**Background**

Drivers and builders of 1/10 cars, small boats and robots need a position servo where a full-height one does not fit. We want a short-body digital servo, supplied with its horn. We plan 50,000 a year.

**Goals**

- Stall torque 12 kg·cm (1.18 N·m) at 8.4 V: a 4.7 kg pull on a link 25.5 mm from the axis.
- No-load speed 600°/s at 6 V.
- A third of stall torque in intermittent duty, and one second of full stall without damage.
- Travel 180° for pulses of 500 to 2500 µs.
- Free play at the horn below 1.5°.
- Factory cost about US$9.

**Constraints**

- It drops into a chassis opening of 41 x 20.5 mm and is held through four 4.5 mm holes on 48.6 x 10 mm.
- At most 22 mm deep below the mounting face, and 41 mm high with the horn.
- At most 55 g with the horn.
- Output: standard 25-tooth spline, 5.9 mm across, with an M3 horn screw.
- Supply 4.8 to 8.4 V, at most 28 W, through a three-way servo plug at 2.54 mm pitch.
- Dust, vibration and air up to 45 °C under a body shell.

Our plant moulds plastics and rubber, stamps sheet, mills, turns, grinds and assembles boards. It cuts gears down to module 0.3. Regular suppliers offer die casting, sintering, metal injection moulding, extrusion, forging, heat treatment, plating, motors, bearings and fasteners.

The designer's answer:

**What the torque and the opening leave us**

1. **Load cases.** Stall is 1.18 N·m, or 1.18 / 0.0255 = 46 N across the horn at its outer hole. Lasting load is 1.18 / 3 = 0.39 N·m. The opening sets a case of 40.5 x 20.2 mm, which leaves 0.25 mm at each end and 0.15 mm at each side.

2. **Motor.** A brushed iron-core motor, 17 mm across and 18 mm long, fits the width. It is wound for 31,050 rpm at 8.4 V and gives 0.0096 N·m at 3.8 A. Wound for 27,000 rpm it would need only 3.3 A, but the horn would reach just 599°/s at 6 V, even before gear drag. At stall the winding takes 3.8² x 1.66 = 24 W. In motion 3.8 A could draw up to 8.4 x 3.8 = 32 W, so the board also holds the mean supply current to 3.3 A, or 8.4 x 3.3 = 27.7 W. A coreless or brushless motor would respond faster, but the cost aim favours the plain one.

**Getting under 41 mm**

3. **A stepped frame.** A flat deck over the motor is the simplest layout. With the motor's mounting plate at 22.9 mm, it would lift the output stack by 5.5 mm and put the horn's top at 42.7 mm. Laying the motor down would save at most 2.6 mm, terminals included, but needs a crown gear to turn the drive. So the motor stands upright in a raised platform, while the deck beside it stays at 17.4 mm. The output wheel and the two long gear pins use that lower floor. The horn's top comes to 37.2 mm.

4. **Ears on the top cover.** Their underside is 19.8 mm above the base. The lead leaves at 2.9 mm, so that the servo can tilt into the opening although the grommet stands out 2.2 mm.

**Reaching 193:1 beside the output shaft**

5. **Five spur stages.** At 6 V the motor turns 22,180 rpm. The output needs 100 rpm, and 15% more before gear drag, so the ratio is about 193. The stages are 9:32, 17:32, 10:32 and 11:34 at module 0.3, and 12:35 at module 0.4. Four stages with the same output wheel would need about 4.05 in each of the other three. With an 11-tooth pinion, the last intermediate wheel would then have 45 teeth and a pitch radius of 6.75 mm, but the output shaft's surface is only 9.4 − 3.45 = 5.95 mm from its axis.

6. **Torque.** The motor offers 0.0096 x 193 = 1.85 N·m before losses, so the train must be 64% efficient. I estimate 70% with grease.

7. **Tooth materials.** The output mesh carries 1.18 / 0.007 = 169 N over 3.7 mm of face. The highest flank pressure is one mesh earlier: 90 N along the line of action, 2.0 mm of face and 0.43 mm of relative radius give about 1,950 MPa. Both gears there are case-hardened 16MnCr5, estimated to bear 2,400 MPa at stall. The first two wheels are 42CrMo4, and the motor pinion is brass.

8. **Two-piece gears.** A hob cannot cut a pinion right up against a larger wheel. For each intermediate gear, the pinion blank is turned smaller where the wheel sits and then hobbed right through; that seat is pressed 0.025 mm tight into the wheel's round bore. No key is needed, but the fit alone carries the torque.

9. **Pins.** The gears run on hardened 1.5 mm pins, pressed into the frame and held in sockets of the cover. With both mesh forces in line, the fourth pin sees about 316 N·mm over a section modulus of 0.33 mm³, or 950 MPa, which suits hardened steel.

**Holding and measuring the output**

10. **Bearings.** Two 6 x 10 x 2.5 mm ball bearings stand 10.8 mm apart, one in the deck and one in the cover. At stall the lower one takes 123 N from the mesh and 44 N from the link, 167 N together if they align. Its static rating is 215 N.

11. **Output gear.** Wheel, shaft, spline, stop lug and sensor slot are one metal injection moulding. Machining all these forms from bar would work against the cost aim. Only the thread and the journals need cutting.

12. **Position.** A potentiometer under the shaft covers 220° and costs less than a magnetic encoder with its magnet. Four ribs in the slot bite 0.04 mm into its tab, so the joint has no play.

13. **Stops.** The lug meets blocks in the cover 5° beyond each end of travel. Stall gives 1.18 / 0.00555 = 213 N on about 0.95 x 3.5 mm, or 64 MPa.

**A case that sheds heat and keeps gear centres**

14. **Sleeve.** At lasting load the winding makes 1.38² x 1.66 = 3.2 W. An aluminium sleeve surrounds the motor, with heat paste in the 0.5 mm gap at its sides. Its constant section suits extrusion, which avoids milling a hollow from solid.

15. **Mouldings.** Frame, covers and horn are PA6-GF30. The frame and covers weigh an estimated 9 g; in aluminium they would weigh about 18 g and take the servo past 55 g.

16. **Accuracy.** The play target asks for gear centres within a 0.04 mm zone. Frame and top cover are moulded with stock, then each has its register, bearing seat, pin holes and thrust faces milled in one set-up. This costs machine time, but spares moulds tuned to that accuracy.

17. **Clamp.** Four 1.8 x 22 mm screws pass through ports in the sleeve and form their thread in the top cover. The clamp runs through the ports and ledges; the rims keep 0.1 mm seams.

**Making**

- Moulded: frame, both covers and horn in PA6-GF30; grommet in NBR.
- Extruded, sawn, milled and anodised: sleeve.
- Turned and hobbed: four wheels and five pinions. The hardened ones are ground where they fit.
- Metal injection moulded, tapped, hardened and ground: output gear.
- Assembled on FR4: control board.
- Bought: motor, potentiometer, bearings, pins, screws, lead, plug and twist tie.

**Assembly and service**

1. Press the pins and seat the lower bearing in the frame. Push the motor, with its pinion on, in from below and screw it from above.
2. Screw in the potentiometer. Solder its wires and the lead with the board beside the frame, lay the board on its keys, and solder the motor's wires.
3. Pass the plug through the sleeve, slide the sleeve up and fit the grommet.
4. Insert the output gear, then gears 4, 3, 1 and 2, because their wheels overlap. Grease them.
5. Fit the upper bearing, both covers and the case screws. Trim the current limits, then fit the horn and its screw.

For service, the horn comes off first; the four screws then open both ends. The gears lift out in reverse order.

**Check against the brief**

- Stall torque and 4.7 kg pull at 8.4 V: to be tested; 1.30 N·m at the estimated 70% efficiency. At 6 V the winding takes about 3.2 A, so expect only about 1.18 x 3.2 / 3.8 = 1.0 N·m.
- 600°/s: to be tested. The motor's free speed gives 22,180 / 193 = 115 rpm, or 689°/s, and gear drag lowers it; tests must show by how much. Drag may take 1 − 600 / 689 = 13% of the speed, which is 0.13 x 6 / 1.66 = 0.47 A in the winding.
- Lasting load, one second of stall, and 45 °C air: to be tested. The board drops to 1.3 A in the winding after one second and stops the drive at 85 °C. The buyer has yet to give the duty cycle, from which the winding's heat must be worked out.
- Travel: met, 180° between stops 190° apart. The pulse range is set in the controller.
- Play below 1.5°: to be tested; estimated at 1°.
- Opening and mounting holes: met, 40.5 x 20.2 mm in 41 x 20.5 mm, tilted in past the grommet; four 4.5 mm holes on 48.6 x 10 mm.
- Depth and height: met, 19.8 mm of 22 and 37.2 mm of 41.
- Mass: not shown. Motor 14.5 g, gears and pins 12 g, mouldings 11 g, sleeve 6 g, and screws, bearings, potentiometer and plug 5.5 g make about 49 g; lead and board add an estimated 5 g. Weigh a full set; above 55 g, the sleeve or output wheel must be lightened.
- Spline, horn screw and plug pitch: met, 25 teeth at 5.9 mm, M3 and 2.54 mm.
- Supply: voltage not shown; the board's electronic parts are not in the model yet and must be rated for 4.8 to 8.4 V. Power to be tested: 27.7 W at the limit leaves only about 1% for its trim; if the trim cannot hold that, the limit must come down. Plug open: its 3 A is a lasting rating, of which lasting load takes less than half, but the peak of 3.3 A makes (3.3 / 3)² = 1.21 times the rated heat. Its supplier must confirm that peak, or a stronger plug be chosen.
- Dust and vibration: to be tested. Motor and horn screws have thread lock. If dust gets in, the seams need gaskets and the bearings shields.
- Cost and volume: not costed; quotes and machine times for 50,000 a year are needed before release. The plain motor, potentiometer, extrusion and moulded output gear serve it; milling two mouldings works against it.

Weak spots still open: the seams have no gaskets and the bearings are open, so a wet boat needs a dry box, which the buyer has yet to agree to. The second gear's press fit, at its loosest, holds an estimated 1.3 times its stall torque; a torque test must confirm this, or the wheel's bore go from H7 to H6. Nothing but gear friction holds the horn without power.

design.py (build123d, millimetres) builds the pieces and their assembly, and ends with product, the parts list, where each made piece names the folder of its shop programs. Its other words: bodies: what moves as one, the first standing still; joins: how the copies of a body hold; joints: a tree, each at 0 in the pose drawn; couples: gears, screws, belts and cables; cables: drawn only; order: each copy with the way it comes from, and how far; show: about six seconds of the product at work; in_place: wound, tied or threaded where it sits; yearly: how many are made in a year; spec: the ratings, loads, sizes and flows of such a product; drives: what moves each axis; tools: tool points with their payload; tolerances: datums, sizes and fits that matter, by piece. Part 1 of 2:

FILE: design.py
"""Short-body digital servo, 12 kg cm: five metal spur stages, 25-tooth output, two-arm horn."""

from collections import namedtuple
from math import acos, asin, atan2, cos, degrees, dist, pi, radians, sin, tan

from build123d import *


# Case. Its pieces share one origin, the middle of the underside; names in _z are heights above it.
case_l, case_w, case_r = 40.5, 20.2, 0.5
wall, draft_angle = 1.0, 0.6
register_slip, rebate_slip, bore_slip = 0.02, 0.15, 0.25  # play a side: cover on deck, mouldings in the sleeve's rebates, and in its extruded bore
lead_in = 0.3
seam = 0.1  # the screws clamp the sleeve's ledges and screw ports, not its rims
sleeve_z, sleeve_top_z = 2.1, 16.3
sleeve_wall, lower_ledge_z = 1.1, 3.0
port_d, port_wall, port_slit = 2.2, 1.0, 1.4  # a screw port runs up each corner of the sleeve
rim_wall, rim_r = 0.6, 1.6
screw_pitch, screw_hole_d = (35.2, 14.9), 2.0
case_screw_d, case_screw_l, case_head_d, case_head_h = 1.8, 22, 3.0, 1.1
screw_pilot_d, screw_boss_d = 1.5, 3.7

# Bottom cover
floor_t, head_seat_z, head_well_d = 1.1, 1.2, 3.3

# Frame
deck_l, deck_w, deck_r, deck_z = 38.8, 18.5, 1.5, 17.4
deck_t, plinth_h = 1.5, 0.35
platform_z, platform_end_x, platform_w, platform_r, platform_draft = 22.9, 15.3, 17.6, 9.8, 3
window_l, window_depth = 4.0, 0.55
housing_d, housing_z = 12.4, 13.5  # round the lower bearing
leg_x, leg_t = (-8.5, 0.5), 1.1

# Motor
motor_at, motor_d, motor_top_z = (9.9, 0), 17.0, 21.2
motor_l, motor_slip = 18.0, 0.08
motor_boss_d, motor_boss_h, motor_shaft_d = 5.4, 1.2, 1.5
motor_step_w, motor_step_h = 1.0, 0.5
motor_screw_pitch, motor_screw_d, motor_head_d, motor_head_h = 10.6, 1.6, 3.0, 1.0  # ISO 7046 M1.6
motor_screw_l, motor_screw_sink, motor_face_t = 3.0, 0.3, 2.2
motor_tag_at, motor_tag_h = (-2.5, 5.0), 1.6

# Gear train, from the motor to the output, 20 degree involute. Each wheel takes the opposite shift of its pinion.
# Contact ratios are 1.33 and more, and 1.1 with the centres at their widest (0.04 of position and 0.03 of play).
Gear = namedtuple("Gear", "module teeth shift tip_d")
pinions = {
    0: Gear(0.3, 9, 0.45, 3.5),  # on the motor
    1: Gear(0.3, 17, 0.3, 5.85),
    2: Gear(0.3, 10, 0.45, 3.8),
    3: Gear(0.3, 11, 0.4, 4.1),
    4: Gear(0.4, 12, 0.35, 5.85),
}
wheels = {
    1: Gear(0.3, 32, -0.45, 9.95),
    2: Gear(0.3, 32, -0.3, 10.0),
    3: Gear(0.3, 32, -0.45, 9.95),
    4: Gear(0.3, 34, -0.4, 10.55),
    5: Gear(0.4, 35, -0.35, 14.5),  # on the output
}
pressure_angle, backlash = 20, 0.015  # the backlash comes off every tooth
gear_1_angle, gear_2_angle, gear_4_angle = 142, 260, 20.5  # as seen from the motor, from gear 1 and from the output
pinion_z = {0: (22.75, 25.45), 1: (23.9, 26.5), 2: (23.6, 26.4), 3: (18.2, 25.1), 4: (17.6, 25.45)}
wheel_z = {1: (23.9, 24.8), 2: (25.4, 26.4), 3: (23.9, 25.1), 4: (21.6, 23.6), 5: (17.6, 21.3)}
wheel_bore = {1: 5.0, 2: 3.2, 3: 3.6, 4: 5.0}  # the pinion's teeth, cut down, are pressed into it
spigot_press = 0.025  # this fit alone carries the gear's torque
shaft_press, pin_press = 0.02, 0.015
hub_d, gear_chamfer = 2.7, 0.1
gear_bore_d, socket_play, end_float = 1.53, 0.01, 0.1
pin_d, pin_boss_d = 1.5, 3.8
pin_l = {1: 6.8, 2: 6.8, 3: 13.8, 4: 13.8}  # DIN 5402
pin_z = {1: motor_top_z, 2: motor_top_z, 3: 14.3, 4: 14.3}
pin_float = 0.15

# Output
output_at, shoulder_d = (-11.5, 0), 6.9
bearing_bore, bearing_d, bearing_w, upper_bearing_z = 6, 10, 2.5, 25.6  # MR106, open
lower_bearing_z = 14.8  # in the deck, under the wheel
journal_end_z = 15.1  # the shaft ends inside that bearing, clear of the potentiometer's shoulder
relief_d, relief_h = 8.6, 0.2  # a shoulder touches one ring only
root_fillet = 0.1
spline_teeth, spline_d, spline_root_d = 25, 5.9, 5.3  # the standard 25T servo spline
spline_z, spline_run_out, spline_chamfer = (30.5, 34.0), 0.9, 0.4
seat_top_z = 28.6
horn_screw_d, horn_screw_l, horn_thread_l, horn_core_d, horn_core_l = 3, 5, 5, 2.5, 7.5
stop_r, stop_t, stop_h, stop_block_t, stop_gap = 6.1, 1.6, 3.9, 3.2, 0.4
travel, overtravel = 180, 5
output_spin = 10 * 360 / spline_teeth

# Potentiometer
pot_l, pot_w, pot_h, pot_z, pot_pilot_d, pot_pilot_h = 11, 9.5, 4.5, 13.4, 5.0, 1.2
pot_ear_z, pot_ear_t, pot_ear_w, pot_screw_pitch, pot_screw_l = 12.1, 1.0, 3.4, 13.8, 5
pot_shaft_d, pot_tab_t, pot_tab_z = 3.5, 1.5, (14.7, 18.3)
pot_slot_l, pot_slot_w, pot_slot_top_z = 3.9, 1.6, 22.5
pot_rib_r, pot_rib_pitch, pot_rib_bite = 0.5, 2.1, 0.04  # four ribs in the slot bite into the plastic tab, so it has no play
pot_lug_x, pot_lug_pitch, pot_lug_h = 3.8, 2.5, 0.9

# Top cover
shoulder_z, crest_x, crest_z, crest_r = 26.2, -9.5, 28.45, 25
top_z, hump_w, hump_lean = 29.0, 17.0, 12
hump_end_x, ramp_angle = 13.0, 33.5
wedge_x, wedge_z, nose_r = -19.4, 27.4, 8.4
cover_wall, roof_t = 1.05, 1.3
third_boss_z, third_pad_x = 26.75, 0.9  # the third pin's socket begins above the second wheel; a pad beside it reaches down to the gear
label_x, label_l, label_w, label_depth = 5.3, 10.6, 13.4, 0.25
dimple_x, dimple_d = 4.3, 2.0
tower_d, tower_z, collar_d, collar_z, shaft_hole_d = 12.8, 29.5, 8.6, 30.3, 6.3
ear_span, ear_z, ear_t = 55.6, 19.8, 2.6
mount_pitch, mount_hole_d, mount_slot_w = (48.6, 10), 4.5, 2.6  # the mount of a standard-size servo
gusset_l, gusset_h, gusset_t = 3.2, 1.9, 0.8
ear_blend, hump_round = 0.4, 0.3

# Horn
horn_z, horn_top_z, arm_t = 30.6, 37.2, 3.0
horn_hub_d, horn_mid_r, horn_tip_r, horn_round = 9.8, 6.2, 3.6, 0.5
socket_slip, ridge_bite, ridge_every = 0.01, 0.03, 5  # every fifth ridge of the socket grips the spline
horn_reach, horn_hole_pitch, horn_holes, horn_hole_d = 25.5, 3, 6, 1.5
horn_well_d, horn_well_depth = 6.3, 2.0
horn_head_d, horn_head_h = 5.5, 1.3
groove_rim, groove_w, groove_depth, groove_start_r, island_round = 0.9, 1.0, 1.0, 7.0, 0.25
pocket_r, pocket_rib, pocket_depth, pockets = (4.0, 5.3), 0.8, 1.8, 8

# Board and grommet
board_x, board_w, board_t, board_z, board_float = (-17.8, 1.0), 17.4, 0.8, 5.2, 0.15
board_ledge_x, board_key_l = (-14.5, 0.5), 2.0
board_keys = [(-6.5, 1), (-3.5, -1)]  # x and side: the board fits one way only
lead_pads = [(-14.8, y) for y in (-2.1, 0, 2.1)]  # signal, supply, ground
motor_pads = [(-1.6, 5.0), (-2.1, -1.8)]
pot_pads = [(x, -6.8) for x in (-10.2, -11.9, -13.6)]  # 3.3 V, wiper, ground
power_hole_d, pot_hole_d = 1.0, 0.6
grommet_w, grommet_h, lead_z = 6.0, 3.0, 2.9  # low, so that the servo tilts into a chassis opening of 41 x 20.5
flange_t, flange_lap, grommet_nose_l = 1.0, 0.8, 1.2
lead_grip = 0.2  # the slot is so much under the lead, which relieves the solder joints

# Lead
lead_d = 1.3
plug_l, plug_w, plug_t, plug_pitch = 14.0, 7.9, 2.7, 2.54  # JR-type servo plug
plug_at, plug_angle = (-44, -1), -30
tie_at, tie_size, tie_t = (-66, 11), (3.2, 8.2), 0.5
# The middle core from the grommet to the plug, coiled twice through the tie: x, y, z, heading, roll (0 flat, 90 on edge)
lead_way = [
    (-24, 0, lead_z, 180, 0), (-33, 5, 6, 130, 20), (-44, 15, 7, 165, 70), (-55, 14.5, 6.6, 195, 90), (-66, 11.7, 6.6, 185, 90),
    (-84, 14, 6.2, 180, 90), (-89.5, 8.5, 6.2, 270, 90), (-83, 3.5, 6.2, 15, 90), (-66, 10.3, 6.6, 5, 90),
    (-48, 4.5, 6.2, 0, 90), (-43, 9.5, 3.6, 90, 90), (-48, 14.5, 2.2, 180, 90), (-66, 11.7, 2.6, 185, 90),
    (-87, 9, 2, 190, 90), (-92, 3, 2, 270, 90), (-85, -1.5, 2, 20, 90), (-66, 10.3, 2.6, 5, 90), (-53, 4.5, 2, -33, 140),
]

UP = (Align.CENTER, Align.CENTER, Align.MIN)
DOWN = (Align.CENTER, Align.CENTER, Align.MAX)


def polar(start, length, angle):
    return (start[0] + length * cos(radians(angle)), start[1] + length * sin(radians(angle)))


def heading(a, b):
    return degrees(atan2(b[1] - a[1], b[0] - a[0]))


def apex(a, from_a, b, from_b):
    """The point at these distances from a and b, to the left of the line from a to b."""
    span = dist(a, b)
    return polar(a, from_a, heading(a, b) + degrees(acos((from_a**2 + span**2 - from_b**2) / (2 * from_a * span))))


def centres(n):
    """From the axis of pinion n to that of the wheel it drives."""
    return pinions[n].module * (pinions[n].teeth + wheels[n + 1].teeth) / 2


def ratio(n):
    return wheels[n + 1].teeth / pinions[n].teeth


def root_d(gear):
    return gear.module * (gear.teeth - 2.5 + 2 * gear.shift)


def level(z):
    return Plane.XY.offset(z)


slope = tan(radians(draft_angle))
ledge_z, rim_z = deck_z - deck_t, sleeve_top_z + seam
grommet_z, grommet_slot = lead_z - grommet_h / 2, (3 * lead_d - lead_grip, lead_d - lead_grip)
plinth = (case_l - 2 * (rim_wall + rebate_slip), case_w - 2 * (rim_wall + rebate_slip), rim_r - rebate_slip)  # what lies in a rebate of the sleeve
leg_y = case_w / 2 - sleeve_wall - bore_slip - leg_t / 2
motor_pilot_d, pot_seat_d = motor_boss_d + 0.02, pot_pilot_d + 0.04
pot_screws_at = [(output_at[0], side * pot_screw_pitch / 2) for side in (-1, 1)]
screws_at = [(sx * screw_pitch[0] / 2, sy * screw_pitch[1] / 2) for sx in (-1, 1) for sy in (-1, 1)]
motor_screws_at = [(motor_at[0], side * motor_screw_pitch / 2) for side in (-1, 1)]
axis_at = {0: motor_at, 1: polar(motor_at, centres(0), gear_1_angle), 4: polar(output_at, centres(4), gear_4_angle), 5: output_at}
axis_at[2] = polar(axis_at[1], centres(1), gear_2_angle)
axis_at[3] = apex(axis_at[2], centres(2), axis_at[4], centres(3))
socket_z = {n: (third_boss_z if n == 3 else pinion_z[n][1] + end_float, pin_z[n] + pin_l[n] + pin_float) for n in pin_z}  # in the top cover
stop_angle = 180 - travel / 2 - overtravel


# ---------------------------------------------------------------- gears

def toothed(gear):
    """The outline of an involute gear, with one tooth on +X. The hob's root fillets are left out"""
    pressure = radians(pressure_angle)
    pitch_r, tip_r, root_r = gear.module * gear.teeth / 2, gear.tip_d / 2, root_d(gear) / 2
    base_r = pitch_r * cos(pressure)
    thick = gear.module * (pi / 2 + 2 * gear.shift * tan(pressure)) - backlash

    def flank(r, side, tooth):
        roll = acos(min(base_r / r, 1))
        half = thick / (2 * pitch_r) + tan(pressure) - pressure - tan(roll) + roll
        return polar((0, 0), r, tooth * 360 / gear.teeth + side * degrees(half))

    with BuildSketch(mode=Mode.PRIVATE) as outline:
        with BuildLine():
            for k in range(gear.teeth):
                for side in (-1, 1):
                    Line(flank(root_r, side, k), flank(base_r, side, k))
                    ThreePointArc(*(flank(r, side, k) for r in (base_r, (base_r + tip_r) / 2, tip_r)))
                RadiusArc(flank(tip_r, -1, k), flank(tip_r, 1, k), -tip_r)
                RadiusArc(flank(root_r, 1, k), flank(root_r, -1, k + 1), -root_r)
        make_face()
    return outline.sketch


def pinion_profile(n):
    """Radius and height round the outside of a pinion's blank, from its lower face up."""
    tip, c, length = pinions[n].tip_d / 2, gear_chamfer, pinion_z[n][1] - pinion_z[n][0]
    if n == 0:
        return [(tip, 0), (tip, length - c), (tip - c, length)]
    seat = (wheel_bore[n] + spigot_press) / 2
    low, high = (z - pinion_z[n][0] for z in wheel_z[n])
    if n == 1:
        return [(seat - c, 0), (seat, c), (seat, high), (tip, high), (tip, length)]
    hub = [(hub_d / 2, high), (hub_d / 2, length - 2 * c), (hub_d / 2 - 2 * c, length)] if length > high else []
    return [(tip, 0), (tip, low), (seat, low), (seat, high - c), (seat - c, high), *hub]


def pinion_bore(n):
    return gear_bore_d if n else motor_shaft_d - shaft_press


def gear_pinion(n):
    """A turned blank, toothed over its whole length."""
    profile, bore, c = pinion_profile(n), pinion_bore(n) / 2, gear_chamfer
    length = profile[-1][1]
    with BuildPart() as pinion:
        with BuildSketch(Plane.XZ):
            Polygon(*profile, (bore + c, length), (bore, length - c), (bore, c), (bore + c, 0), align=None)
        revolve(axis=Axis.Z)
        extrude(toothed(pinions[n]), amount=length, dir=(0, 0, 1), mode=Mode.INTERSECT)
    return pinion.part


def gear_wheel(n):
    """A thin wheel whose bore is chamfered on the side where the pinion goes in."""
    with BuildPart() as wheel:
        extrude(toothed(wheels[n]), amount=wheel_z[n][1] - wheel_z[n][0], dir=(0, 0, 1))
        Hole(wheel_bore[n] / 2)
        mouths = wheel.edges().filter_by(lambda e: e.is_closed).sort_by(Axis.Z)
        chamfer(mouths[-1 if n == 1 else 0], gear_chamfer / 2)
    return wheel.part


def make_motor_pinion():
    return gear_pinion(0)


def make_first_pinion():
    return gear_pinion(1)


def make_second_pinion():
    return gear_pinion(2)


def make_third_pinion():
    return gear_pinion(3)


def make_fourth_pinion():
    return gear_pinion(4)


def make_first_wheel():
    return gear_wheel(1)


def make_second_wheel():
    return gear_wheel(2)


def make_third_wheel():
    return gear_wheel(3)


def make_fourth_wheel():
    return gear_wheel(4)


def serrated(play=0.0, bite=0.0):
    """The outline of the 25T spline, with one tooth on +X; some of its grooves go deeper by bite."""
    step, land = 360 / spline_teeth, 1.0
    corners = []
    for k in range(spline_teeth):
        tip, root = spline_d / 2 + play, spline_root_d / 2 + (-bite if bite and k % ridge_every == 0 else play)
        corners += [polar((0, 0), r, k * step + angle) for r, angle in ((tip, -land), (tip, land), (root, step / 2 - land), (root, step / 2 + land))]
    with BuildSketch(mode=Mode.PRIVATE) as outline:
        Polygon(*corners, align=None)
    return outline.sketch


def make_output_gear():
    """Wheel, shaft and spline in one; its origin is the middle of the wheel's lower face."""
    foot, journal = wheel_z[5][0], bearing_bore / 2
    width, shoulder, seat, full, top = (z - foot for z in (wheel_z[5][1], upper_bearing_z, seat_top_z, *spline_z))
    end, lower_shoulder = journal_end_z - foot, lower_bearing_z + bearing_w - foot
    with BuildPart() as gear:
        with BuildSketch() as teeth:
            add(toothed(wheels[5]))
            fillet([v for v in teeth.vertices() if Vector(v).length < root_d(wheels[5]) / 2 + 0.01], root_fillet)
        extrude(amount=width, dir=(0, 0, 1))
        with BuildSketch(Plane.XZ):
            Polygon((0, end), (journal - lead_in, end), (journal, end + lead_in), (journal, lower_shoulder), (shoulder_d / 2, lower_shoulder),
                    (shoulder_d / 2, 0), (shoulder_d / 2 + lead_in, width), (shoulder_d / 2, width + lead_in), (shoulder_d / 2, shoulder),
                    (journal, shoulder), (journal, seat - lead_in), (spline_d / 2, seat),
                    (spline_d / 2, top - spline_chamfer), (spline_d / 2 - spline_chamfer, top), (0, top), align=None)
        revolve(axis=Axis.Z)
        with BuildPart(mode=Mode.SUBTRACT):  # spline grooves, running out below
            with BuildSketch(level(full - spline_run_out)):
                Circle(bearing_d / 2)
                add(serrated(0.01), mode=Mode.SUBTRACT)
            extrude(amount=top)
            with Locations((0, 0, full - spline_run_out)):
                Cone(spline_d / 2 + 0.05, spline_root_d / 2 - 0.05, spline_run_out, align=UP, mode=Mode.SUBTRACT)
        with BuildSketch(level(width)):  # stop lug, a web from the shaft to the rim
            Rectangle(stop_r, stop_t, align=(Align.MIN, Align.CENTER))
            Circle(stop_r, mode=Mode.INTERSECT)
        extrude(amount=stop_h, taper=draft_angle)
        with BuildSketch(level(end)):  # ribbed slot for the potentiometer's tab
            RectangleRounded(pot_slot_l, pot_slot_w, 0.3)
            with GridLocations(pot_rib_pitch, pot_tab_t + 2 * (pot_rib_r - pot_rib_bite), 2, 2):
                Circle(pot_rib_r, mode=Mode.SUBTRACT)
        extrude(amount=pot_slot_top_z - journal_end_z, mode=Mode.SUBTRACT)
        with BuildSketch(level(end)):  # its lead-in
            RectangleRounded(pot_slot_l + lead_in, pot_slot_w + lead_in, 0.5)
        extrude(amount=0.5, taper=30, mode=Mode.SUBTRACT)
        with Locations((0, 0, top)):  # M3 for the horn screw
            Cylinder(horn_screw_d / 2, horn_thread_l, align=DOWN, mode=Mode.SUBTRACT)
            Cylinder(horn_core_d / 2, horn_core_l, align=DOWN, mode=Mode.SUBTRACT)
            Cone(horn_core_d / 2, horn_screw_d / 2 + 0.1, 0.35, align=DOWN, mode=Mode.SUBTRACT)
    return gear.part


# ---------------------------------------------------------------- case

def corner_posts(radius):
    """A round post about each case screw, run out into its corner of the case."""
    with BuildSketch(mode=Mode.PRIVATE) as posts:
        with GridLocations(screw_pitch[0] + 2 * radius, screw_pitch[1] + 2 * radius, 2, 2):
            RectangleRounded(4 * radius, 4 * radius, radius)
    return posts.sketch


def sleeve_section():
    """The extrusion. Its screw ports guide the case screws and bear their clamp."""
    with BuildSketch(mode=Mode.PRIVATE) as bore:
        Rectangle(case_l - 2 * sleeve_wall, case_w - 2 * sleeve_wall)
        add(corner_posts(port_d / 2 + port_wall), mode=Mode.SUBTRACT)
        fillet([v for v in bore.vertices() if abs(v.X) > case_l / 2 - sleeve_wall - 0.01 or abs(v.Y) > case_w / 2 - sleeve_wall - 0.01], 0.4)
        for x, y in screws_at:
            with Locations((x, y)):
                Circle(port_d / 2)
            with Locations(Location((x, y), heading((x / abs(x), y / abs(y)), (0, 0)))):
                Rectangle(port_d + port_wall, port_slit, align=(Align.MIN, Align.CENTER))
    with BuildSketch(mode=Mode.PRIVATE) as section:
        RectangleRounded(case_l, case_w, case_r)
        add(bore.sketch, mode=Mode.SUBTRACT)
    return section.sketch


def make_sleeve():
    with BuildPart() as sleeve:
        with BuildSketch(level(sleeve_z)):
            add(sleeve_section())
        extrude(amount=sleeve_top_z - sleeve_z)
        for z, way in ((ledge_z, 1), (lower_ledge_z, -1)):  # rebates for the deck and the bottom cover
            with BuildSketch(level(z)):
                RectangleRounded(case_l - 2 * rim_wall, case_w - 2 * rim_wall, rim_r)
            extrude(amount=way * deck_t, mode=Mode.SUBTRACT)
        with Locations((-case_l / 2, 0, lead_z)):  # notch for the grommet
            Box(4 * sleeve_wall, grommet_w, grommet_h, mode=Mode.SUBTRACT)
    return sleeve.part


def grommet_bed():
    """What the bottom cover leaves free for the grommet and its inner flange."""
    wide = grommet_w + 2 * flange_lap + 0.2
    with BuildPart(mode=Mode.PRIVATE) as bed:
        for x, width, z in ((0, grommet_w, grommet_z), (sleeve_wall, wide, grommet_z), (0, wide, sleeve_z - seam)):
            with Locations((x - case_l / 2, 0, z)):
                Box(2 * sleeve_wall, width, grommet_h, align=(Align.MIN, Align.CENTER, Align.MIN))
    return bed.part


def make_bottom_cover():
    ledge_mid, ledge_l = sum(board_ledge_x) / 2, board_ledge_x[1] - board_ledge_x[0]
    with BuildPart() as cover:
        with BuildSketch():
            RectangleRounded(case_l, case_w, case_r)
        extrude(amount=sleeve_z - seam)
        chamfer(cover.edges().group_by(Axis.Z)[0], 0.2)
        with BuildSketch(level(sleeve_z - seam)):  # it pilots in the sleeve's rebate and bears on the screw ports
            RectangleRounded(*plinth)
        extrude(amount=lower_ledge_z - sleeve_z + seam)
        chamfer(cover.edges().group_by(Axis.Z)[-1], lead_in)
        with BuildSketch(level(floor_t)) as tray:
            Rectangle(plinth[0] - 2 * leg_t, plinth[1] - 2 * leg_t)
            add(corner_posts(head_well_d / 2 + 0.85), mode=Mode.SUBTRACT)
            fillet([v for v in tray.vertices() if abs(v.X) > plinth[0] / 2 - leg_t - 0.01 or abs(v.Y) > plinth[1] / 2 - leg_t - 0.01], 0.4)
        extrude(amount=lower_ledge_z, mode=Mode.SUBTRACT)
        for side in (-1, 1):  # ledges under the board
            with BuildSketch(level(floor_t)):
                with Locations((ledge_mid, side * leg_y)):
                    Rectangle(ledge_l, leg_t)
            extrude(amount=board_z - floor_t, taper=draft_angle)
        add(grommet_bed(), mode=Mode.SUBTRACT)
        with Locations(*screws_at):
            Cylinder(head_well_d / 2, head_seat_z, align=UP, mode=Mode.SUBTRACT)
            Hole(screw_hole_d / 2)
    return cover.part


def platform():
    """The raised motor platform, solid."""
    with BuildPart(mode=Mode.PRIVATE) as block:
        with BuildSketch(level(deck_z)) as plan:
            with Locations(motor_at):
                Circle(platform_r)
                Rectangle(platform_r, platform_w, align=(Align.MIN, Align.CENTER))
            with Locations((platform_end_x, 0)):
                Rectangle(case_l, platform_w, align=(Align.MAX, Align.CENTER), mode=Mode.INTERSECT)
            fillet(plan.vertices().group_by(Axis.X)[-1], 0.45)
            with Locations(motor_at), GridLocations(0, platform_w, 1, 2):  # reliefs give the windows' feather edges a land
                Rectangle(window_l, 2 * window_depth, mode=Mode.SUBTRACT)
        extrude(amount=platform_z - deck_z, taper=platform_draft)
    return block.part


def motor_room():
    """The motor's bore, which breaks through the platform's end and both its sides, and the lead-in of its pilot hole."""
    depth, r = motor_top_z - housing_z, motor_d / 2 + motor_slip
    with BuildPart(mode=Mode.PRIVATE) as room:
        with Locations((*motor_at, motor_top_z)):
            Cone(r + depth * slope, r, depth, align=DOWN)
            Cone(motor_pilot_d / 2 + lead_in, motor_pilot_d / 2, lead_in, align=UP)
    return room.part


def make_frame():
    """Deck and motor platform."""
    leg_z, seat = board_z + board_t + board_float, bearing_d / 2
    with BuildPart() as frame:
        with BuildSketch(level(ledge_z)):
            RectangleRounded(deck_l, deck_w, deck_r)
        extrude(amount=deck_t)
        chamfer(frame.edges().group_by(Axis.Z)[-1], lead_in)
        with BuildSketch(level(ledge_z)):
            RectangleRounded(*plinth)
        extrude(amount=plinth_h)
        add(platform())
        with Locations((*axis_at[4], motor_top_z - 0.2)):  # room for the fourth wheel
            Cylinder(wheels[4].tip_d / 2 + lead_in, platform_z, align=UP, mode=Mode.SUBTRACT)
        for n, foot in ((1, platform_z), (2, platform_z), (3, deck_z), (4, deck_z)):  # the gears run on these bosses
            with Locations((*axis_at[n], foot)):
                Cylinder(pin_boss_d / 2, pinion_z[n][0] - foot, align=UP)

        for x, side in board_keys:  # legs that key the board and hold it down
            with BuildSketch(level(ledge_z)):
                with Locations((sum(leg_x) / 2, side * leg_y)):
                    Rectangle(leg_x[1] - leg_x[0], leg_t)
            extrude(amount=leg_z - ledge_z, taper=draft_angle)
            with Locations((x, side * leg_y, leg_z)):
                Box(board_key_l, 0.8, board_t, align=DOWN)
        with BuildSketch(level(ledge_z)):  # housing of the lower bearing, and the long pins' bosses, ribbed to it and to each other
            with Locations(output_at):
                Circle(housing_d / 2)
            with Locations(axis_at[3], axis_at[4]):
                Circle(pin_boss_d / 2)
            for a, b in ((3, 4), (3, 5), (4, 5)):
                SlotCenterPoint(Vector(axis_at[a]) / 2 + Vector(axis_at[b]) / 2, axis_at[b], wall)
        extrude(amount=housing_z - ledge_z)
        with Locations(*[(*at, ledge_z) for at in pot_screws_at]):  # the potentiometer's ears lie on these
            Cone(screw_boss_d / 2 - (ledge_z - pot_ear_z) * slope, screw_boss_d / 2, ledge_z - pot_ear_z, align=DOWN)
        with Locations(*[(*at, pot_ear_z) for at in pot_screws_at]):
            Cylinder(screw_pilot_d / 2, pot_screw_l - pot_ear_t + 0.5, align=UP, mode=Mode.SUBTRACT)
            Cone(screw_hole_d / 2, screw_pilot_d / 2, lead_in, align=UP, mode=Mode.SUBTRACT)
        with BuildSketch(Plane.XZ.shift_origin((*output_at, 0))):  # seat of the lower bearing, and pilot hole of the potentiometer
            floor, pilot = lower_bearing_z - relief_h, pot_seat_d / 2
            Polygon((0, housing_z), (pilot + lead_in, housing_z), (pilot, housing_z + lead_in), (pilot, floor), (relief_d / 2, floor), (relief_d / 2, lower_bearing_z),
                    (seat, lower_bearing_z), (seat, deck_z - lead_in), (seat + lead_in, deck_z), (0, deck_z), align=None)
        revolve(axis=Axis((*output_at, 0), (0, 0, 1)), mode=Mode.SUBTRACT)

        add(motor_room(), mode=Mode.SUBTRACT)
        with Locations(*[(*at, ledge_z) for at in screws_at]):
            Hole(screw_hole_d / 2)
            Cone(screw_hole_d / 2 + lead_in, screw_hole_d / 2, lead_in, align=UP, mode=Mode.SUBTRACT)
        with Locations(motor_at):
            Hole(motor_pilot_d / 2)
        with Locations(*[(*at, platform_z) for at in motor_screws_at]):
            rim_depth = motor_screw_sink + motor_head_h - (motor_head_d - motor_screw_d) / 2
            Cylinder(motor_head_d / 2 + 0.05, rim_depth, align=DOWN, mode=Mode.SUBTRACT)
            with Locations((0, 0, -rim_depth)):
                Cone(0, motor_head_d / 2, motor_head_d / 2, align=DOWN, mode=Mode.SUBTRACT)
            Cylinder(motor_screw_d / 2 + 0.1, platform_z - motor_top_z, align=DOWN, mode=Mode.SUBTRACT)
        for n in pin_z:
            with Locations((*axis_at[n], pinion_z[n][0])):
                CounterSinkHole((pin_d - pin_press) / 2, pin_d / 2 + gear_chamfer, 0.2, 90)
                Cylinder((pin_d - pin_press) / 2, pinion_z[n][0] - pin_z[n], align=DOWN, mode=Mode.SUBTRACT)
    return frame.part


def cover_block(inset):
    """The top cover's box with its arched shoulders, so far inside the skin."""
    x, y, high = case_l / 2 - inset, case_w / 2 - inset, top_z - rim_z
    foot_x = x + (ear_z - rim_z) * slope * (1 if inset else -1)  # outside, the draft turns at the ears
    head_x = x - (shoulder_z - ear_z) * slope
    with BuildPart(mode=Mode.PRIVATE) as block:
        with BuildSketch(Plane.XZ) as side:
            knee = [] if inset else [(x, ear_z)]
            right = [(foot_x, rim_z), *knee, (head_x, shoulder_z - inset)]
            Polygon(*right, (crest_x, crest_z - inset), *[(-px, pz) for px, pz in reversed(right)], align=None)
            fillet(side.vertices().sort_by(Axis.Y)[-1], crest_r)
        extrude(amount=y, both=True)
        with BuildSketch(Plane.YZ):
            Polygon((-y, rim_z), (y, rim_z), (y - high * slope, top_z), (high * slope - y, top_z), align=None)
        extrude(amount=case_l, both=True, mode=Mode.INTERSECT)
        fillet([e for e in block.edges() if abs(e.tangent_at(0.5).Z) > 0.99], case_r)
    return block.part


def cover_hump(inset):
    """The hump over the gears: a ramp at the motor end, a wedge at the cable end."""
    top, foot = top_z - inset, shoulder_z - inset - 0.2
    half, end = hump_w / 2 - inset, hump_end_x - inset / 3
    spread, ramp = (top - foot) * tan(radians(hump_lean)), (top - foot) / tan(radians(ramp_angle))
    with BuildPart(mode=Mode.PRIVATE) as hump:
        with BuildSketch(Plane.XZ):
            Polygon((wedge_x + inset - 0.2, foot), (end + ramp, foot), (end, top), (crest_x, top), (wedge_x + inset, wedge_z - inset), align=None)
        extrude(amount=case_w, both=True)
        with BuildSketch(Plane.YZ):
            Polygon((-half - spread, foot), (half + spread, foot), (half, top), (-half, top), align=None)
        extrude(amount=case_l, both=True, mode=Mode.INTERSECT)
        if not inset:
            fillet([e for e in hump.edges() if e.center().Z > foot + 0.3], hump_round)
        with BuildSketch(Plane.XZ.shift_origin((*output_at, 0))) as nose:  # round nose about the output
            Polygon((0, foot), (nose_r - inset + 0.1, foot), (nose_r - inset, top), (0, top), align=None)
            fillet(nose.vertices().group_by(Axis.Y)[-1].sort_by(Axis.X)[-1], 0.4)
        revolve(axis=Axis((*output_at, 0), (0, 0, 1)))
    return hump.part


def make_top_cover():
    bearing_top = upper_bearing_z + bearing_w + end_float
    with BuildPart() as cover:
        add(cover_block(0))
        add(cover_hump(0))
        with BuildPart():  # mounting ears
            with BuildSketch(level(ear_z)) as ears:
                RectangleRounded(ear_span, case_w, 1.5)
                Rectangle(case_l - 2 * case_r - 0.2, 2 * case_w, mode=Mode.SUBTRACT)
                with GridLocations(*mount_pitch, 2, 2):
                    Circle(mount_hole_d / 2, mode=Mode.SUBTRACT)
                with GridLocations(ear_span, mount_pitch[1], 2, 2):
                    Rectangle(ear_span - mount_pitch[0], mount_slot_w, mode=Mode.SUBTRACT)
                fillet([v for v in ears.vertices() if abs(abs(abs(v.Y) - mount_pitch[1] / 2) - mount_slot_w / 2) < 0.01], 0.6)
            extrude(amount=ear_t)
            with BuildSketch(Plane.YZ):
                y, high = case_w / 2, top_z - rim_z
                Polygon((-y, rim_z), (y, rim_z), (y - high * slope, top_z), (high * slope - y, top_z), align=None)
            extrude(amount=ear_span, both=True, mode=Mode.INTERSECT)
        with BuildSketch(Plane.XZ):  # a gusset on each ear
            root, face = case_l / 2 - 0.1, ear_z + ear_t
            Polygon((root, face), (root + gusset_l, face), (root, face + gusset_h), align=None)
            mirror(about=Plane.YZ)
        extrude(amount=gusset_t / 2, both=True)
        with BuildSketch(Plane.XZ):  # each ear blends into the end wall
            root = case_l / 2 - ear_t * slope
            Polygon((root - 0.2, face - 0.2), (root + ear_blend, face - 0.2), (root + ear_blend, face), (root - 0.2, face + ear_blend + 0.2), align=None)
            with Locations((root + ear_blend, face + ear_blend)):
                Circle(ear_blend + 0.01, mode=Mode.SUBTRACT)
            mirror(about=Plane.YZ)
        extrude(amount=case_w / 2 - case_r - 0.1, both=True)
        with Locations((*output_at, top_z)):  # bearing tower
            Cone(tower_d / 2, tower_d / 2 - 0.2, tower_z - top_z, align=UP)
            Cone(collar_d / 2 + 0.1, collar_d / 2, collar_z - top_z, align=UP)
        for angle in (0, 90):
            with BuildSketch(Plane((*output_at, 0), x_dir=polar((0, 0), 1, angle), z_dir=polar((0, 0), 1, angle - 90))):
                far, near = tower_d / 2 - 0.25, collar_d / 2 + 0.1
                Polygon((-far, tower_z), (far, tower_z), (near, collar_z - 0.1), (-near, collar_z - 0.1), align=None)
            extrude(amount=gusset_t / 2, both=True)
        with BuildSketch(level(top_z)):  # label recess, with a dimple
            with Locations((label_x, 0)):
                RectangleRounded(label_l, label_w, 0.8)
        extrude(amount=-label_depth, mode=Mode.SUBTRACT)
        with Locations((dimple_x, 0, top_z - label_depth)):
            Cone(dimple_d / 2 - 0.2, dimple_d / 2, label_depth, align=DOWN, mode=Mode.SUBTRACT)

        with BuildPart(mode=Mode.SUBTRACT):  # the room inside, less all that stands in it
            add(cover_block(cover_wall))
            add(cover_hump(roof_t))
            with Locations((*axis_at[2], third_boss_z)):  # room for the second wheel under the shoulder
                Cylinder(wheels[2].tip_d / 2 + 0.25, third_boss_z - wheel_z[2][0], align=DOWN)
            for x, y in screws_at:  # screw bosses, run into the corners
                with BuildSketch(level(top_z)):
                    with Locations((x * (1 + 2 / abs(x)), y * (1 + 2 / abs(y)))):
                        RectangleRounded(screw_boss_d + 4.2, screw_boss_d + 4.2, screw_boss_d / 2)
                extrude(amount=deck_z - top_z, taper=draft_angle, mode=Mode.SUBTRACT)
            with Locations((*output_at, upper_bearing_z)):
                Cylinder(bearing_d / 2 + wall, top_z, align=UP, mode=Mode.SUBTRACT)
            for n in pin_z:
                with BuildSketch(level(socket_z[n][0])):
                    with Locations(axis_at[n]):
                        Circle(pin_boss_d / 2)
                extrude(amount=top_z - pinion_z[n][1], taper=-draft_angle, mode=Mode.SUBTRACT)
            with BuildSketch(level(pinion_z[3][1] + end_float)):  # the third gear's thrust pad, on the side away from the second wheel
                with Locations(axis_at[3]):
                    Circle(pin_boss_d / 2 - 0.05)
                with Locations((axis_at[3][0] - third_pad_x, axis_at[3][1])):
                    Rectangle(pin_boss_d, pin_boss_d, align=(Align.MAX, Align.CENTER), mode=Mode.INTERSECT)
            extrude(amount=third_boss_z - pinion_z[3][1], mode=Mode.SUBTRACT)
            for side, n in ((-1, 3), (1, 4)):  # stop blocks, tied to roof and wall and clear of the nearest wheel
                with BuildSketch(level(wheel_z[5][1] + stop_gap)):
                    with Locations(polar(polar(output_at, bearing_d / 2 + 2.5, side * stop_angle), (stop_t + stop_block_t) / 2, side * (stop_angle - 90))):
                        Rectangle(6, stop_block_t, rotation=side * stop_angle)
                    with Locations(axis_at[n]):
                        Circle(wheels[n].tip_d / 2 + stop_gap, mode=Mode.SUBTRACT)
                extrude(amount=top_z - wheel_z[5][1], taper=-draft_angle, mode=Mode.SUBTRACT)
        with BuildSketch(level(rim_z)):  # the rim pilots on the deck
            RectangleRounded(deck_l + 2 * register_slip, deck_w + 2 * register_slip, deck_r + register_slip)
        extrude(amount=deck_z - rim_z, mode=Mode.SUBTRACT)
        with BuildSketch(Plane.XZ.shift_origin((*output_at, 0))):  # seat of the upper bearing
            seat = bearing_d / 2
            Polygon((0, wheel_z[5][1]), (seat + 0.15, wheel_z[5][1]), (seat + 0.1, upper_bearing_z - 0.1), (seat + 0.1, upper_bearing_z),
                    (seat, upper_bearing_z + lead_in), (seat, bearing_top), (relief_d / 2, bearing_top), (relief_d / 2, bearing_top + relief_h),
                    (shaft_hole_d / 2, bearing_top + relief_h), (shaft_hole_d / 2, collar_z), (0, collar_z), align=None)
        revolve(axis=Axis((*output_at, 0), (0, 0, 1)), mode=Mode.SUBTRACT)
        for n, (mouth, floor) in socket_z.items():
            with Locations((*axis_at[n], mouth)):
                Cylinder((pin_d + socket_play) / 2, floor - mouth, align=UP, mode=Mode.SUBTRACT)
                Cone(pin_d / 2 + gear_chamfer, pin_d / 2, gear_chamfer, align=UP, mode=Mode.SUBTRACT)
        with Locations(*[(*at, deck_z) for at in screws_at]):
            Cylinder(screw_pilot_d / 2, head_seat_z + case_screw_l + 1 - deck_z, align=UP, mode=Mode.SUBTRACT)
            Cone(screw_hole_d / 2, screw_pilot_d / 2, 0.5, align=UP, mode=Mode.SUBTRACT)
    return cover.part


def arm_outline(inset, start_r=0):
    """Both arms of the horn, so far inside their edge and outside a circle about the hub."""
    mid, tip = horn_mid_r - inset, horn_tip_r - inset
    angle = 90 - degrees(asin((mid - tip) / horn_reach))
    (mx, my), (tx, ty) = polar((0, 0), mid, angle), polar((horn_reach, 0), tip, angle)
    with BuildSketch(mode=Mode.PRIVATE) as outline:
        with BuildLine():
            for s in (-1, 1):
                ThreePointArc((-mx, s * my), (0, s * mid), (mx, s * my))
                ThreePointArc((s * tx, ty), (s * (horn_reach + tip), 0), (s * tx, -ty))
                Line((mx, s * my), (tx, s * ty))
                Line((-mx, s * my), (-tx, s * ty))
        make_face()
        if start_r:
            Circle(start_r, mode=Mode.SUBTRACT)
            fillet([v for v in outline.vertices() if abs(v.X) < start_r - 0.1], 0.4)
    return outline.sketch


def make_horn():
    """Its origin is the middle of the hub's lower face."""
    top, socket = horn_top_z - horn_z, spline_z[1] - horn_z
    with BuildPart() as horn:
        with BuildSketch(level(top - arm_t)):
            add(arm_outline(0))
        extrude(amount=arm_t, taper=draft_angle)
        fillet(horn.edges().group_by(Axis.Z)[-1], horn_round)
        Cone(horn_hub_d / 2 - 0.1, horn_hub_d / 2, top - arm_t, align=UP)
        with BuildSketch(level(top)):  # a groove round each row of holes
            add(arm_outline(groove_rim, groove_start_r))
            add(arm_outline(groove_rim + groove_w, groove_start_r + groove_w), mode=Mode.SUBTRACT)
        extrude(amount=-groove_depth, mode=Mode.SUBTRACT)
        islands = horn.faces().group_by(Axis.Z)[-1].filter_by(lambda face: not face.inner_wires())
        fillet(islands.edges(), island_round)
        with BuildSketch(level(top)):  # pockets round the screw's well
            Circle(pocket_r[1])
            Circle(pocket_r[0], mode=Mode.SUBTRACT)
            with PolarLocations(sum(pocket_r) / 2, pockets):
                Rectangle(pocket_r[0], pocket_rib, mode=Mode.SUBTRACT)
        extrude(amount=-pocket_depth, mode=Mode.SUBTRACT)
        with Locations(*[(side * (horn_reach - k * horn_hole_pitch), 0) for side in (-1, 1) for k in range(horn_holes)]):
            Hole(horn_hole_d / 2)
        with Locations((0, 0, top)):
            CounterBoreHole(horn_screw_d / 2 + 0.1, horn_well_d / 2, horn_well_depth)
        extrude(serrated(0.01 + socket_slip, ridge_bite), amount=socket, dir=(0, 0, 1), mode=Mode.SUBTRACT)  # 25T socket
        Cone(spline_d / 2 + 0.1, spline_root_d / 2 - 0.05, 0.45, align=UP, mode=Mode.SUBTRACT)
    return horn.part


def make_grommet():
    """Its origin is on the lead's axis in the sleeve's outer face."""
    with BuildPart() as grommet:
        Box(sleeve_wall, grommet_w, grommet_h, align=(Align.MIN, Align.CENTER, Align.CENTER))
        for x, top_lap in ((-flange_t / 2, 0), (sleeve_wall + flange_t / 2, flange_lap)):  # the outer flange laps at the sides only
            with Locations((x, 0, -grommet_h / 2)):
                Box(flange_t, grommet_w + 2 * flange_lap, grommet_h + top_lap, align=UP)
        with BuildSketch(Plane.YZ.offset(-flange_t)):
            RectangleRounded(grommet_w, grommet_h, 0.8)
        extrude(amount=-grommet_nose_l, taper=8)
        with BuildSketch(Plane.YZ):
            SlotOverall(*grommet_slot)
        extrude(amount=grommet_w, both=True, mode=Mode.SUBTRACT)
    return grommet.part


def board_outline():
    """The corners of the board, with notches for the sleeve's screw ports and the frame's keys."""
    (x0, x1), half, clear = board_x, board_w / 2, port_d / 2 + port_wall + 0.3
    notch_x, notch_y, bevel = clear - screw_pitch[0] / 2, screw_pitch[1] / 2 - clear, 1.4
    sides = {}
    for x, side in board_keys:
        a, b, floor = x - board_key_l / 2 - 0.15, x + board_key_l / 2 + 0.15, leg_y - 0.55
        edge = [(x0, notch_y), (notch_x - bevel, notch_y), (notch_x, notch_y + bevel), (notch_x, half), (a, half), (a, floor), (b, floor), (b, half), (x1, half)]
        sides[side] = [(px, side * py) for px, py in edge]
    return sides[-1] + sides[1][::-1]


def make_board():
    """The bare board."""
    with BuildPart() as board:
        with BuildSketch() as plan:
            Polygon(*board_outline(), align=None)
            fillet([v for v in plan.vertices() if leg_y - 0.6 < abs(v.Y) < leg_y], 0.5)
        extrude(amount=board_t)
        with Locations(*lead_pads, *motor_pads):
            Hole(power_hole_d / 2)
        with Locations(*pot_pads):
            Hole(pot_hole_d / 2)
    return board.part


# ---------------------------------------------------------------- bought parts

def make_motor():
    """Can, magnets and end bell; its origin is the middle of the mounting face."""
    r, shaft = motor_d / 2, motor_shaft_d / 2 + 0.015
    with BuildPart() as can:
        with BuildSketch(Plane.XZ) as section:
            Polygon((shaft, -motor_l - 1), (2.5, -motor_l - 1), (2.5, -motor_l), (r, -motor_l), (r, -motor_step_h), (r - motor_step_w, -motor_step_h),
                    (r - motor_step_w, 0), (motor_boss_d / 2, 0), (motor_boss_d / 2, motor_boss_h), (shaft, motor_boss_h), (shaft, -motor_face_t),
                    (6.2, -motor_face_t), (6.2, 1.5 - motor_l), (shaft, 1.5 - motor_l), align=None)
            fillet(section.vertices().group_by(Axis.X)[-1].sort_by(Axis.Y)[-1], 0.6)
            fillet([v for v in section.vertices() if abs(v.X - r + motor_step_w) < 0.01], 0.2)
        revolve(axis=Axis.Z)
        with GridLocations(0, motor_screw_pitch, 1, 2):
            Cylinder(motor_screw_d / 2, motor_face_t, align=DOWN, mode=Mode.SUBTRACT)
        with PolarLocations(6.2, 2):  # staking marks
            Cone(0.5, 0.9, 0.3, align=DOWN, mode=Mode.SUBTRACT)
        with Locations((motor_tag_at[0], 0, -motor_l)), GridLocations(0, 2 * motor_tag_at[1], 1, 2):
            Box(1.5, 0.4, motor_tag_h, align=DOWN)
    return can.part


def make_motor_rotor():
    with BuildPart() as rotor:
        with Locations((0, 0, -motor_l - 0.8)):
            Cylinder(motor_shaft_d / 2, motor_l + 0.8 + pinion_z[0][1] - motor_top_z, align=UP)
        with Locations((0, 0, -2.3)):  # armature and commutator
            Cylinder(5.9, 10.5, align=DOWN)
            Cylinder(1.8, motor_l - 3.9, align=DOWN)
    return rotor.part


def make_potentiometer():
    """A body with a pilot and two mounting ears; its origin is the middle of its upper face."""
    with BuildPart() as body:
        with BuildSketch():
            RectangleRounded(pot_l, pot_w, 1)
        extrude(amount=-pot_h)
        with BuildSketch(level(pot_ear_z - pot_z)):
            SlotCenterToCenter(pot_screw_pitch, pot_ear_w, rotation=90)
            with GridLocations(0, pot_screw_pitch, 1, 2):
                Circle(screw_hole_d / 2, mode=Mode.SUBTRACT)
        extrude(amount=-pot_ear_t)
        Cylinder(pot_pilot_d / 2, pot_pilot_h, align=UP)
        with Locations((0, 0, -3)):
            Cylinder(pot_shaft_d / 2 + 0.02, pot_h, align=UP, mode=Mode.SUBTRACT)
            Cylinder(4.05, 1.1, align=UP, mode=Mode.SUBTRACT)
        with Locations((pot_lug_x, 0, -pot_h)), GridLocations(0, pot_lug_pitch, 1, 3):
            Box(1.2, 0.8, pot_lug_h, align=DOWN)
    return body.part


def make_potentiometer_shaft():
    with BuildPart() as shaft:
        with Locations((0, 0, -2.95)):
            Cylinder(4, 1, align=UP)
            Cylinder(pot_shaft_d / 2, pot_tab_z[1] - pot_z + 2.95, align=UP)
        with Locations((0, 0, pot_tab_z[0] - pot_z)), GridLocations(0, pot_tab_t + pot_shaft_d, 1, 2):
            Box(2 * pot_shaft_d, pot_shaft_d, pot_h, align=UP, mode=Mode.SUBTRACT)
        chamfer(shaft.edges().group_by(Axis.Z)[-1].filter_by(Axis.X), lead_in)
    return shaft.part


def make_bearing_inner_ring():
    with BuildPart() as ring:
        Cylinder(shoulder_d / 2, bearing_w, align=UP)
        Hole(bearing_bore / 2)
        chamfer(ring.edges().filter_by(GeomType.CIRCLE), 0.1)
        with Locations((0, 0, bearing_w / 2)):
            Torus(4, 0.62, mode=Mode.SUBTRACT)
    return ring.part


def make_bearing_outer_ring():
    """Its eleven balls and their cage are drawn as one with it"""
    with BuildPart() as ring:
        Cylinder(bearing_d / 2, bearing_w, align=UP)
        Hole(4.5)
        chamfer(ring.edges().filter_by(GeomType.CIRCLE), 0.1)
        with BuildSketch(level(bearing_w / 2)):
            Circle(4.25)
            Circle(3.75, mode=Mode.SUBTRACT)
        extrude(amount=0.15, both=True)
        with Locations((0, 0, bearing_w / 2)), PolarLocations(4, 11):
            Sphere(0.6)
    return ring.part


def dowel(length):
    with BuildPart() as pin:
        Cylinder(pin_d / 2, length, align=UP)
        fillet(pin.edges().filter_by(GeomType.CIRCLE), 0.2)
    return pin.part


def make_short_pin():
    return dowel(pin_l[1])


def make_long_pin():
    return dowel(pin_l[3])


def cross_head_screw(d, length, head_d, head_h, sunk=False):
    """Its origin is the face that bears on the work, or the top of a countersunk head."""
    top = 0 if sunk else head_h
    with BuildPart() as screw:
        Cylinder(d / 2, length, align=DOWN)
        chamfer(screw.edges().group_by(Axis.Z)[0], d / 8)
        if sunk:
            rim = head_h - (head_d - d) / 2
            Cylinder(head_d / 2, rim, align=DOWN)
            with Locations((0, 0, -rim)):
                Cone(d / 2, head_d / 2, head_h - rim, align=DOWN)
        else:
            Cylinder(head_d / 2, head_h, align=UP)
            fillet(screw.edges().group_by(Axis.Z)[-1], head_h / 2)
        for plane in (Plane.XZ, Plane.YZ):
            with BuildSketch(plane):
                Polygon((-0.55 * d, top), (-0.15 * d, top - 0.8 * head_h), (0.15 * d, top - 0.8 * head_h), (0.55 * d, top), align=None)
            extrude(amount=d / 8, both=True, mode=Mode.SUBTRACT)
    return screw.part


def make_case_screw():
    return cross_head_screw(case_screw_d, case_screw_l, case_head_d, case_head_h)


def make_potentiometer_screw():
    return cross_head_screw(case_screw_d, pot_screw_l, case_head_d, case_head_h)


def make_motor_screw():
    return cross_head_screw(motor_screw_d, motor_screw_l, motor_head_d, motor_head_h, sunk=True)


def make_horn_screw():
    return cross_head_screw(horn_screw_d, horn_screw_l, horn_head_d, horn_head_h)

def make_plug():
    """Its origin is the lower edge of the face where the lead goes in."""
    with BuildPart() as plug:
        Box(plug_l, plug_w, plug_t, align=(Align.MIN, Align.CENTER, Align.MIN))
        chamfer(plug.edges().filter_by(Axis.X).group_by(Axis.Z)[-1], 0.5)  # keys it in the receiver
        for x, size, depth in ((0, 1.6, 4), (plug_l, 1.0, 12)):
            with Locations((x, 0, plug_t / 2)), GridLocations(0, plug_pitch, 1, 3):
                Box(depth, size, size, mode=Mode.SUBTRACT)
        with Locations((0.6 * plug_l, 0, plug_t)), GridLocations(0, plug_pitch, 1, 3):  # latch windows
            Box(3, 1.4, 0.5, align=DOWN, mode=Mode.SUBTRACT)
    return plug.part


def make_twist_tie():
    """A band round the coiled lead, its ends twisted together on top."""
    wide, high = tie_size[0] + 2 * tie_t, tie_size[1] + 2 * tie_t
    with BuildPart() as tie:
        with BuildSketch(Plane.YZ):
            with Locations((0, high / 2)):
                RectangleRounded(wide, high, 1.2)
                RectangleRounded(*tie_size, 1.2 - tie_t, mode=Mode.SUBTRACT)
            with Locations((0, high - 0.2)):
                Rectangle(4.5, tie_t, rotation=20, align=(Align.MIN, Align.CENTER))
                Rectangle(3, tie_t, rotation=150, align=(Align.MIN, Align.CENTER))
        extrude(amount=1.1, both=True)
    return tie.part


# ---------------------------------------------------------------- assembly

wheel_spin = {n: heading(axis_at[n], axis_at[n - 1]) for n in (1, 2, 3, 4)} | {5: output_spin}


def wheel_place(n):
    return Location((*axis_at[n], wheel_z[n][0]), (0, 0, wheel_spin[n]))


def pinion_place(n):
    """Turned so that its teeth stand in the gaps of the wheel it drives."""
    toward = heading(axis_at[n + 1], axis_at[n])
    spin = toward + 180 + 180 / pinions[n].teeth + (toward - wheel_spin[n + 1]) * ratio(n)
    return Location((*axis_at[n], pinion_z[n][0]), (0, 0, spin))


def lead_core(k, colour):
    """One core of the lead, from its pad to the plug; k is -1, 0 or 1 across the ribbon."""
    (x, y), across = lead_pads[k + 1], k * lead_d
    way = [((x, y, board_z), (-0.4, -0.2 * k, -0.9)), ((flange_t / 2 + sleeve_wall - case_l / 2, across, lead_z), (-1, 0, 0))]
    for x, y, z, angle, roll in lead_way:
        way.append(((*polar((x, y), across * cos(radians(roll)), angle - 90), z + across * sin(radians(roll))), (*polar((0, 0), 1, angle), 0)))
    socket = polar(polar(plug_at, 1.5, plug_angle), k * plug_pitch, plug_angle + 90)
    way.append(((*socket, plug_t / 2), (*polar((0, 0), 1, plug_angle), 0)))
    return {"d": lead_d, "finish": f"{colour} plastic", "through": [["case", list(at), list(to)] for at, to in way]}


def motor_wire(k, colour):
    x, y = motor_pads[k]
    tag = [motor_at[0] + motor_tag_at[0] - 0.7, motor_tag_at[1] * (1 if y > 0 else -1), motor_top_z - motor_l - 1.1]
    return {"d": 0.9, "finish": f"{colour} plastic", "through": [
        ["case", tag, [-1, 0, 0]], ["case", [x + board_z - tag[2], y, tag[2]], [-1, 0, 0]], ["case", [x, y, board_z], [0, 0, 1]]]}


def pot_wire(k, colour):
    """About 25 long and folded in a loop, so that it is soldered with the board lying beside the frame."""
    (x, y), top = pot_pads[k], board_z + board_t
    lug = [output_at[0] + pot_lug_x + 0.6, (1 - k) * pot_lug_pitch, pot_z - pot_h - pot_lug_h + 0.35]
    lane, apex_x = y + 0.7 * k, -0.7 * k
    return {"d": 0.6, "finish": f"{colour} plastic", "through": [
        ["case", lug, [1, 0, 0]], ["case", [apex_x - (lug[1] - lane) / 2, lug[1], lug[2] + 0.5], [1, 0, 0.3]], ["case", [apex_x, (lug[1] + lane) / 2, lug[2] + 1.5], [0, -1, 0]],
        ["case", [apex_x - (lug[1] - lane) / 2, lane, lug[2] + 0.5], [-1, 0, -0.3]], ["case", [x + 2.3, lane, top + 2.3], [-1, 0, 0]], ["case", [x, y, top], [0, 0, -1]]]}


if __name__ == "__main__":
    inner_ring, outer_ring = make_bearing_inner_ring(), make_bearing_outer_ring()
    short_pin, long_pin, case_screw, motor_screw = make_short_pin(), make_long_pin(), make_case_screw(), make_motor_screw()
    pot_screw = make_potentiometer_screw()
    assembly = Compound(children=[
        Location() * make_frame(),  # Frame-1
        Location() * make_sleeve(),  # Sleeve-1
        Location() * make_top_cover(),  # Top cover-1
        Location() * make_bottom_cover(),  # Bottom cover-1
        *[Location((*at, head_seat_z), (180, 0, 0)) * case_screw for at in screws_at],  # Case screw
        Location((*motor_at, motor_top_z)) * make_motor(),  # Motor-1
        Location((*motor_at, motor_top_z)) * make_motor_rotor(),  # Motor rotor-1
        *[Location((*at, platform_z - motor_screw_sink)) * motor_screw for at in motor_screws_at],  # Motor screw
        pinion_place(0) * make_motor_pinion(),  # Motor pinion-1
        *[Location((*axis_at[n], pin_z[n])) * short_pin for n in (1, 2)],  # Short pin
        *[Location((*axis_at[n], pin_z[n])) * long_pin for n in (3, 4)],  # Long pin
        wheel_place(1) * make_first_wheel(),  # First wheel-1
        pinion_place(1) * make_first_pinion(),  # First pinion-1
        wheel_place(2) * make_second_wheel(),  # Second wheel-1
        pinion_place(2) * make_second_pinion(),  # Second pinion-1
        wheel_place(3) * make_third_wheel(),  # Third wheel-1
        pinion_place(3) * make_third_pinion(),  # Third pinion-1
        wheel_place(4) * make_fourth_wheel(),  # Fourth wheel-1
        pinion_place(4) * make_fourth_pinion(),  # Fourth pinion-1
        wheel_place(5) * make_output_gear(),  # Output gear-1
        *[Location((*output_at, z)) * inner_ring for z in (lower_bearing_z, upper_bearing_z)],  # Bearing inner ring
        *[Location((*output_at, z)) * outer_ring for z in (lower_bearing_z, upper_bearing_z)],  # Bearing outer ring
        Location((*output_at, horn_z)) * make_horn(),  # Horn-1
        Location((*output_at, horn_top_z - horn_well_depth)) * make_horn_screw(),  # Horn screw-1
        Location((*output_at, pot_z)) * make_potentiometer(),  # Potentiometer-1
        Location((*output_at, pot_z), (0, 0, output_spin)) * make_potentiometer_shaft(),  # Potentiometer shaft-1
        *[Location((*at, pot_ear_z - pot_ear_t), (180, 0, 0)) * pot_screw for at in pot_screws_at],  # Potentiometer screw
        Location((0, 0, board_z)) * make_board(),  # Board-1
        Location((-case_l / 2, 0, lead_z)) * make_grommet(),  # Grommet-1
        Location((*plug_at, 0), (0, 0, plug_angle)) * make_plug(),  # Plug-1
        Location((*tie_at, 0)) * make_twist_tie(),  # Twist tie-1
    ])

NYLON = {"material": "PA6-GF30", "finish": "#1d1e20 plastic"}
TEMPERED, CASE_HARDENED = "alloy steel 42CrMo4", "case-hardening steel 16MnCr5"
MOTOR = "brushed DC motor 17 x 18, 8.4 V, 31050 rpm, 1.66 ohm, 0.0096 N m at 3.8 A"
POT = "servo potentiometer 5k linear, 220 degrees, flatted shaft, two mounting ears"
BEARING = "ball bearing MR106 open, 6 x 10 x 2.5"
ORDINALS = {1: "First", 2: "Second", 3: "Third", 4: "Fourth"}
hinge_of = {0: "motor", 1: "gear 1", 2: "gear 2", 3: "gear 3", 4: "gear 4", 5: "output"}
pinion_of = {0: "Motor pinion-1"} | {n: f"{name} pinion-1" for n, name in ORDINALS.items()}
wheel_of = {n: f"{name} wheel-1" for n, name in ORDINALS.items()} | {5: "Output gear-1"}
pin_of = {1: "Short pin-1", 2: "Short pin-2", 3: "Long pin-1", 4: "Long pin-2"}
centre = 180 - output_spin  # the output at a pulse of 1500 us
stall_torque = 1.18  # N m: 12 kg cm. The motor's 0.0096 N m through 193:1 gives it from 64% of efficiency; the greased train has about 70%
centre_zone, face_band = 0.04, 0.02
gear_bore_band = 0.02  # gauged after hardening
ABOVE, BELOW = [0, 0, 1], [0, 0, -1]


def thread(male, d, pitch, start, end, at=(0, 0)):
    return {"male": male, "d": d, "pitch": pitch, "from": [*at, start], "to": [*at, end]}


def put(copies, way, travel_mm):
    return {"put": copies, "from": way, "travel": travel_mm}


def compound_gear(n):
    return {"group": hinge_of[n], "steps": [{"put": [pinion_of[n]]}, put([wheel_of[n]], BELOW if n == 1 else ABOVE, 6)]}


product = {
    "name": "Short-body digital servo 12 kg cm",
    "yearly": 50000,
    "pieces": {
        "Frame": {"folder": "frame", **NYLON},
        "Top cover": {"folder": "top_cover", **NYLON},
        "Bottom cover": {"folder": "bottom_cover", **NYLON},
        "Horn": {"folder": "horn", **NYLON},
        "Sleeve": {"folder": "sleeve", "material": "aluminium 6063-T6", "finish": "#1690ea anodised aluminium"},
        "Grommet": {"folder": "grommet", "material": "rubber NBR", "finish": "black rubber"},
        "Motor pinion": {"folder": "motor_pinion", "material": "brass C360", "finish": "brass"},
        **{f"{name} wheel": {"folder": f"{name.lower()}_wheel", "material": TEMPERED if n < 3 else CASE_HARDENED, "finish": "steel"} for n, name in ORDINALS.items()},
        **{f"{name} pinion": {"folder": f"{name.lower()}_pinion", "material": CASE_HARDENED, "finish": "steel" if n < 3 else "blackened steel"}
           for n, name in ORDINALS.items()},
        "Output gear": {"folder": "output_gear", "material": CASE_HARDENED, "finish": "dark grey steel",
                        "threads": [thread(False, horn_screw_d, 0.5, spline_z[1] - wheel_z[5][0], spline_z[1] - wheel_z[5][0] - horn_thread_l)]},
        "Board": {"folder": "board", "material": "FR4", "finish": "green plastic"},
        "Motor": {"bought": MOTOR, "material": "steel", "finish": "zinc steel", "grams": 10,
                  "threads": [thread(False, motor_screw_d, 0.35, 0, -motor_face_t, (0, side * motor_screw_pitch / 2)) for side in (-1, 1)]},
        "Motor rotor": {"bought": MOTOR, "material": "steel", "finish": "steel", "grams": 4.5},
        "Potentiometer": {"bought": POT, "material": "plastic", "finish": "black plastic", "grams": 0.8},
        "Potentiometer shaft": {"bought": POT, "material": "plastic", "finish": "white plastic", "grams": 0.2},
        "Bearing inner ring": {"bought": BEARING, "material": "steel", "finish": "steel", "grams": 0.17},
        "Bearing outer ring": {"bought": BEARING, "material": "steel", "finish": "steel", "grams": 0.38},
        "Short pin": {"bought": "hardened ground pin 1.5 x 6.8, DIN 5402", "material": "steel", "finish": "steel"},
        "Long pin": {"bought": "hardened ground pin 1.5 x 13.8, DIN 5402", "material": "steel", "finish": "steel"},
        "Case screw": {"bought": "thread-forming screw for plastics 1.8 x 22, cross recess", "material": "steel", "finish": "zinc steel",
                       "threads": [thread(True, case_screw_d, -0.64, 7 - case_screw_l, -case_screw_l)]},
        "Potentiometer screw": {"bought": "thread-forming screw for plastics 1.8 x 5, cross recess", "material": "steel", "finish": "zinc steel",
                                "threads": [thread(True, case_screw_d, -0.64, 0, -pot_screw_l)]},
        "Motor screw": {"bought": "countersunk screw M1.6 x 3, ISO 7046, brass-plated, thread lock", "material": "steel", "finish": "brass",
                        "threads": [thread(True, motor_screw_d, 0.35, -motor_head_h, -motor_screw_l)]},
        "Horn screw": {"bought": "low-head screw M3 x 5, head 5.5 x 1.3, cross recess, thread lock", "material": "steel", "finish": "blackened steel",
                       "threads": [thread(True, horn_screw_d, 0.5, 0, -horn_screw_l)]},
        "Plug": {"bought": "servo plug, JR type, 3 contacts, 8.4 V 3 A", "material": "plastic", "finish": "black plastic", "grams": 0.6},
        "Twist tie": {"bought": "twist tie", "material": "plastic", "finish": "black plastic", "grams": 0.1},  # steel wire in a plastic ribbon
    },
    "bodies": {
        "case": ["Frame-1"],
        "output": ["Output gear-1", "Horn-1", "Horn screw-1", "Bearing inner ring-1", "Bearing inner ring-2", "Potentiometer shaft-1"],
        **{hinge_of[n]: [pinion_of[n], wheel_of[n]] for n in ORDINALS},
        "motor": ["Motor rotor-1", "Motor pinion-1"],
    },
    "joins": [
        ["Motor pinion-1", "Motor rotor-1", "press"],
        *[[pinion_of[n], wheel_of[n], "press"] for n in ORDINALS],
        *[[pin_of[n], "Frame-1", "press"] for n in ORDINALS],
        ["Potentiometer shaft-1", "Output gear-1", "press"],
    ],
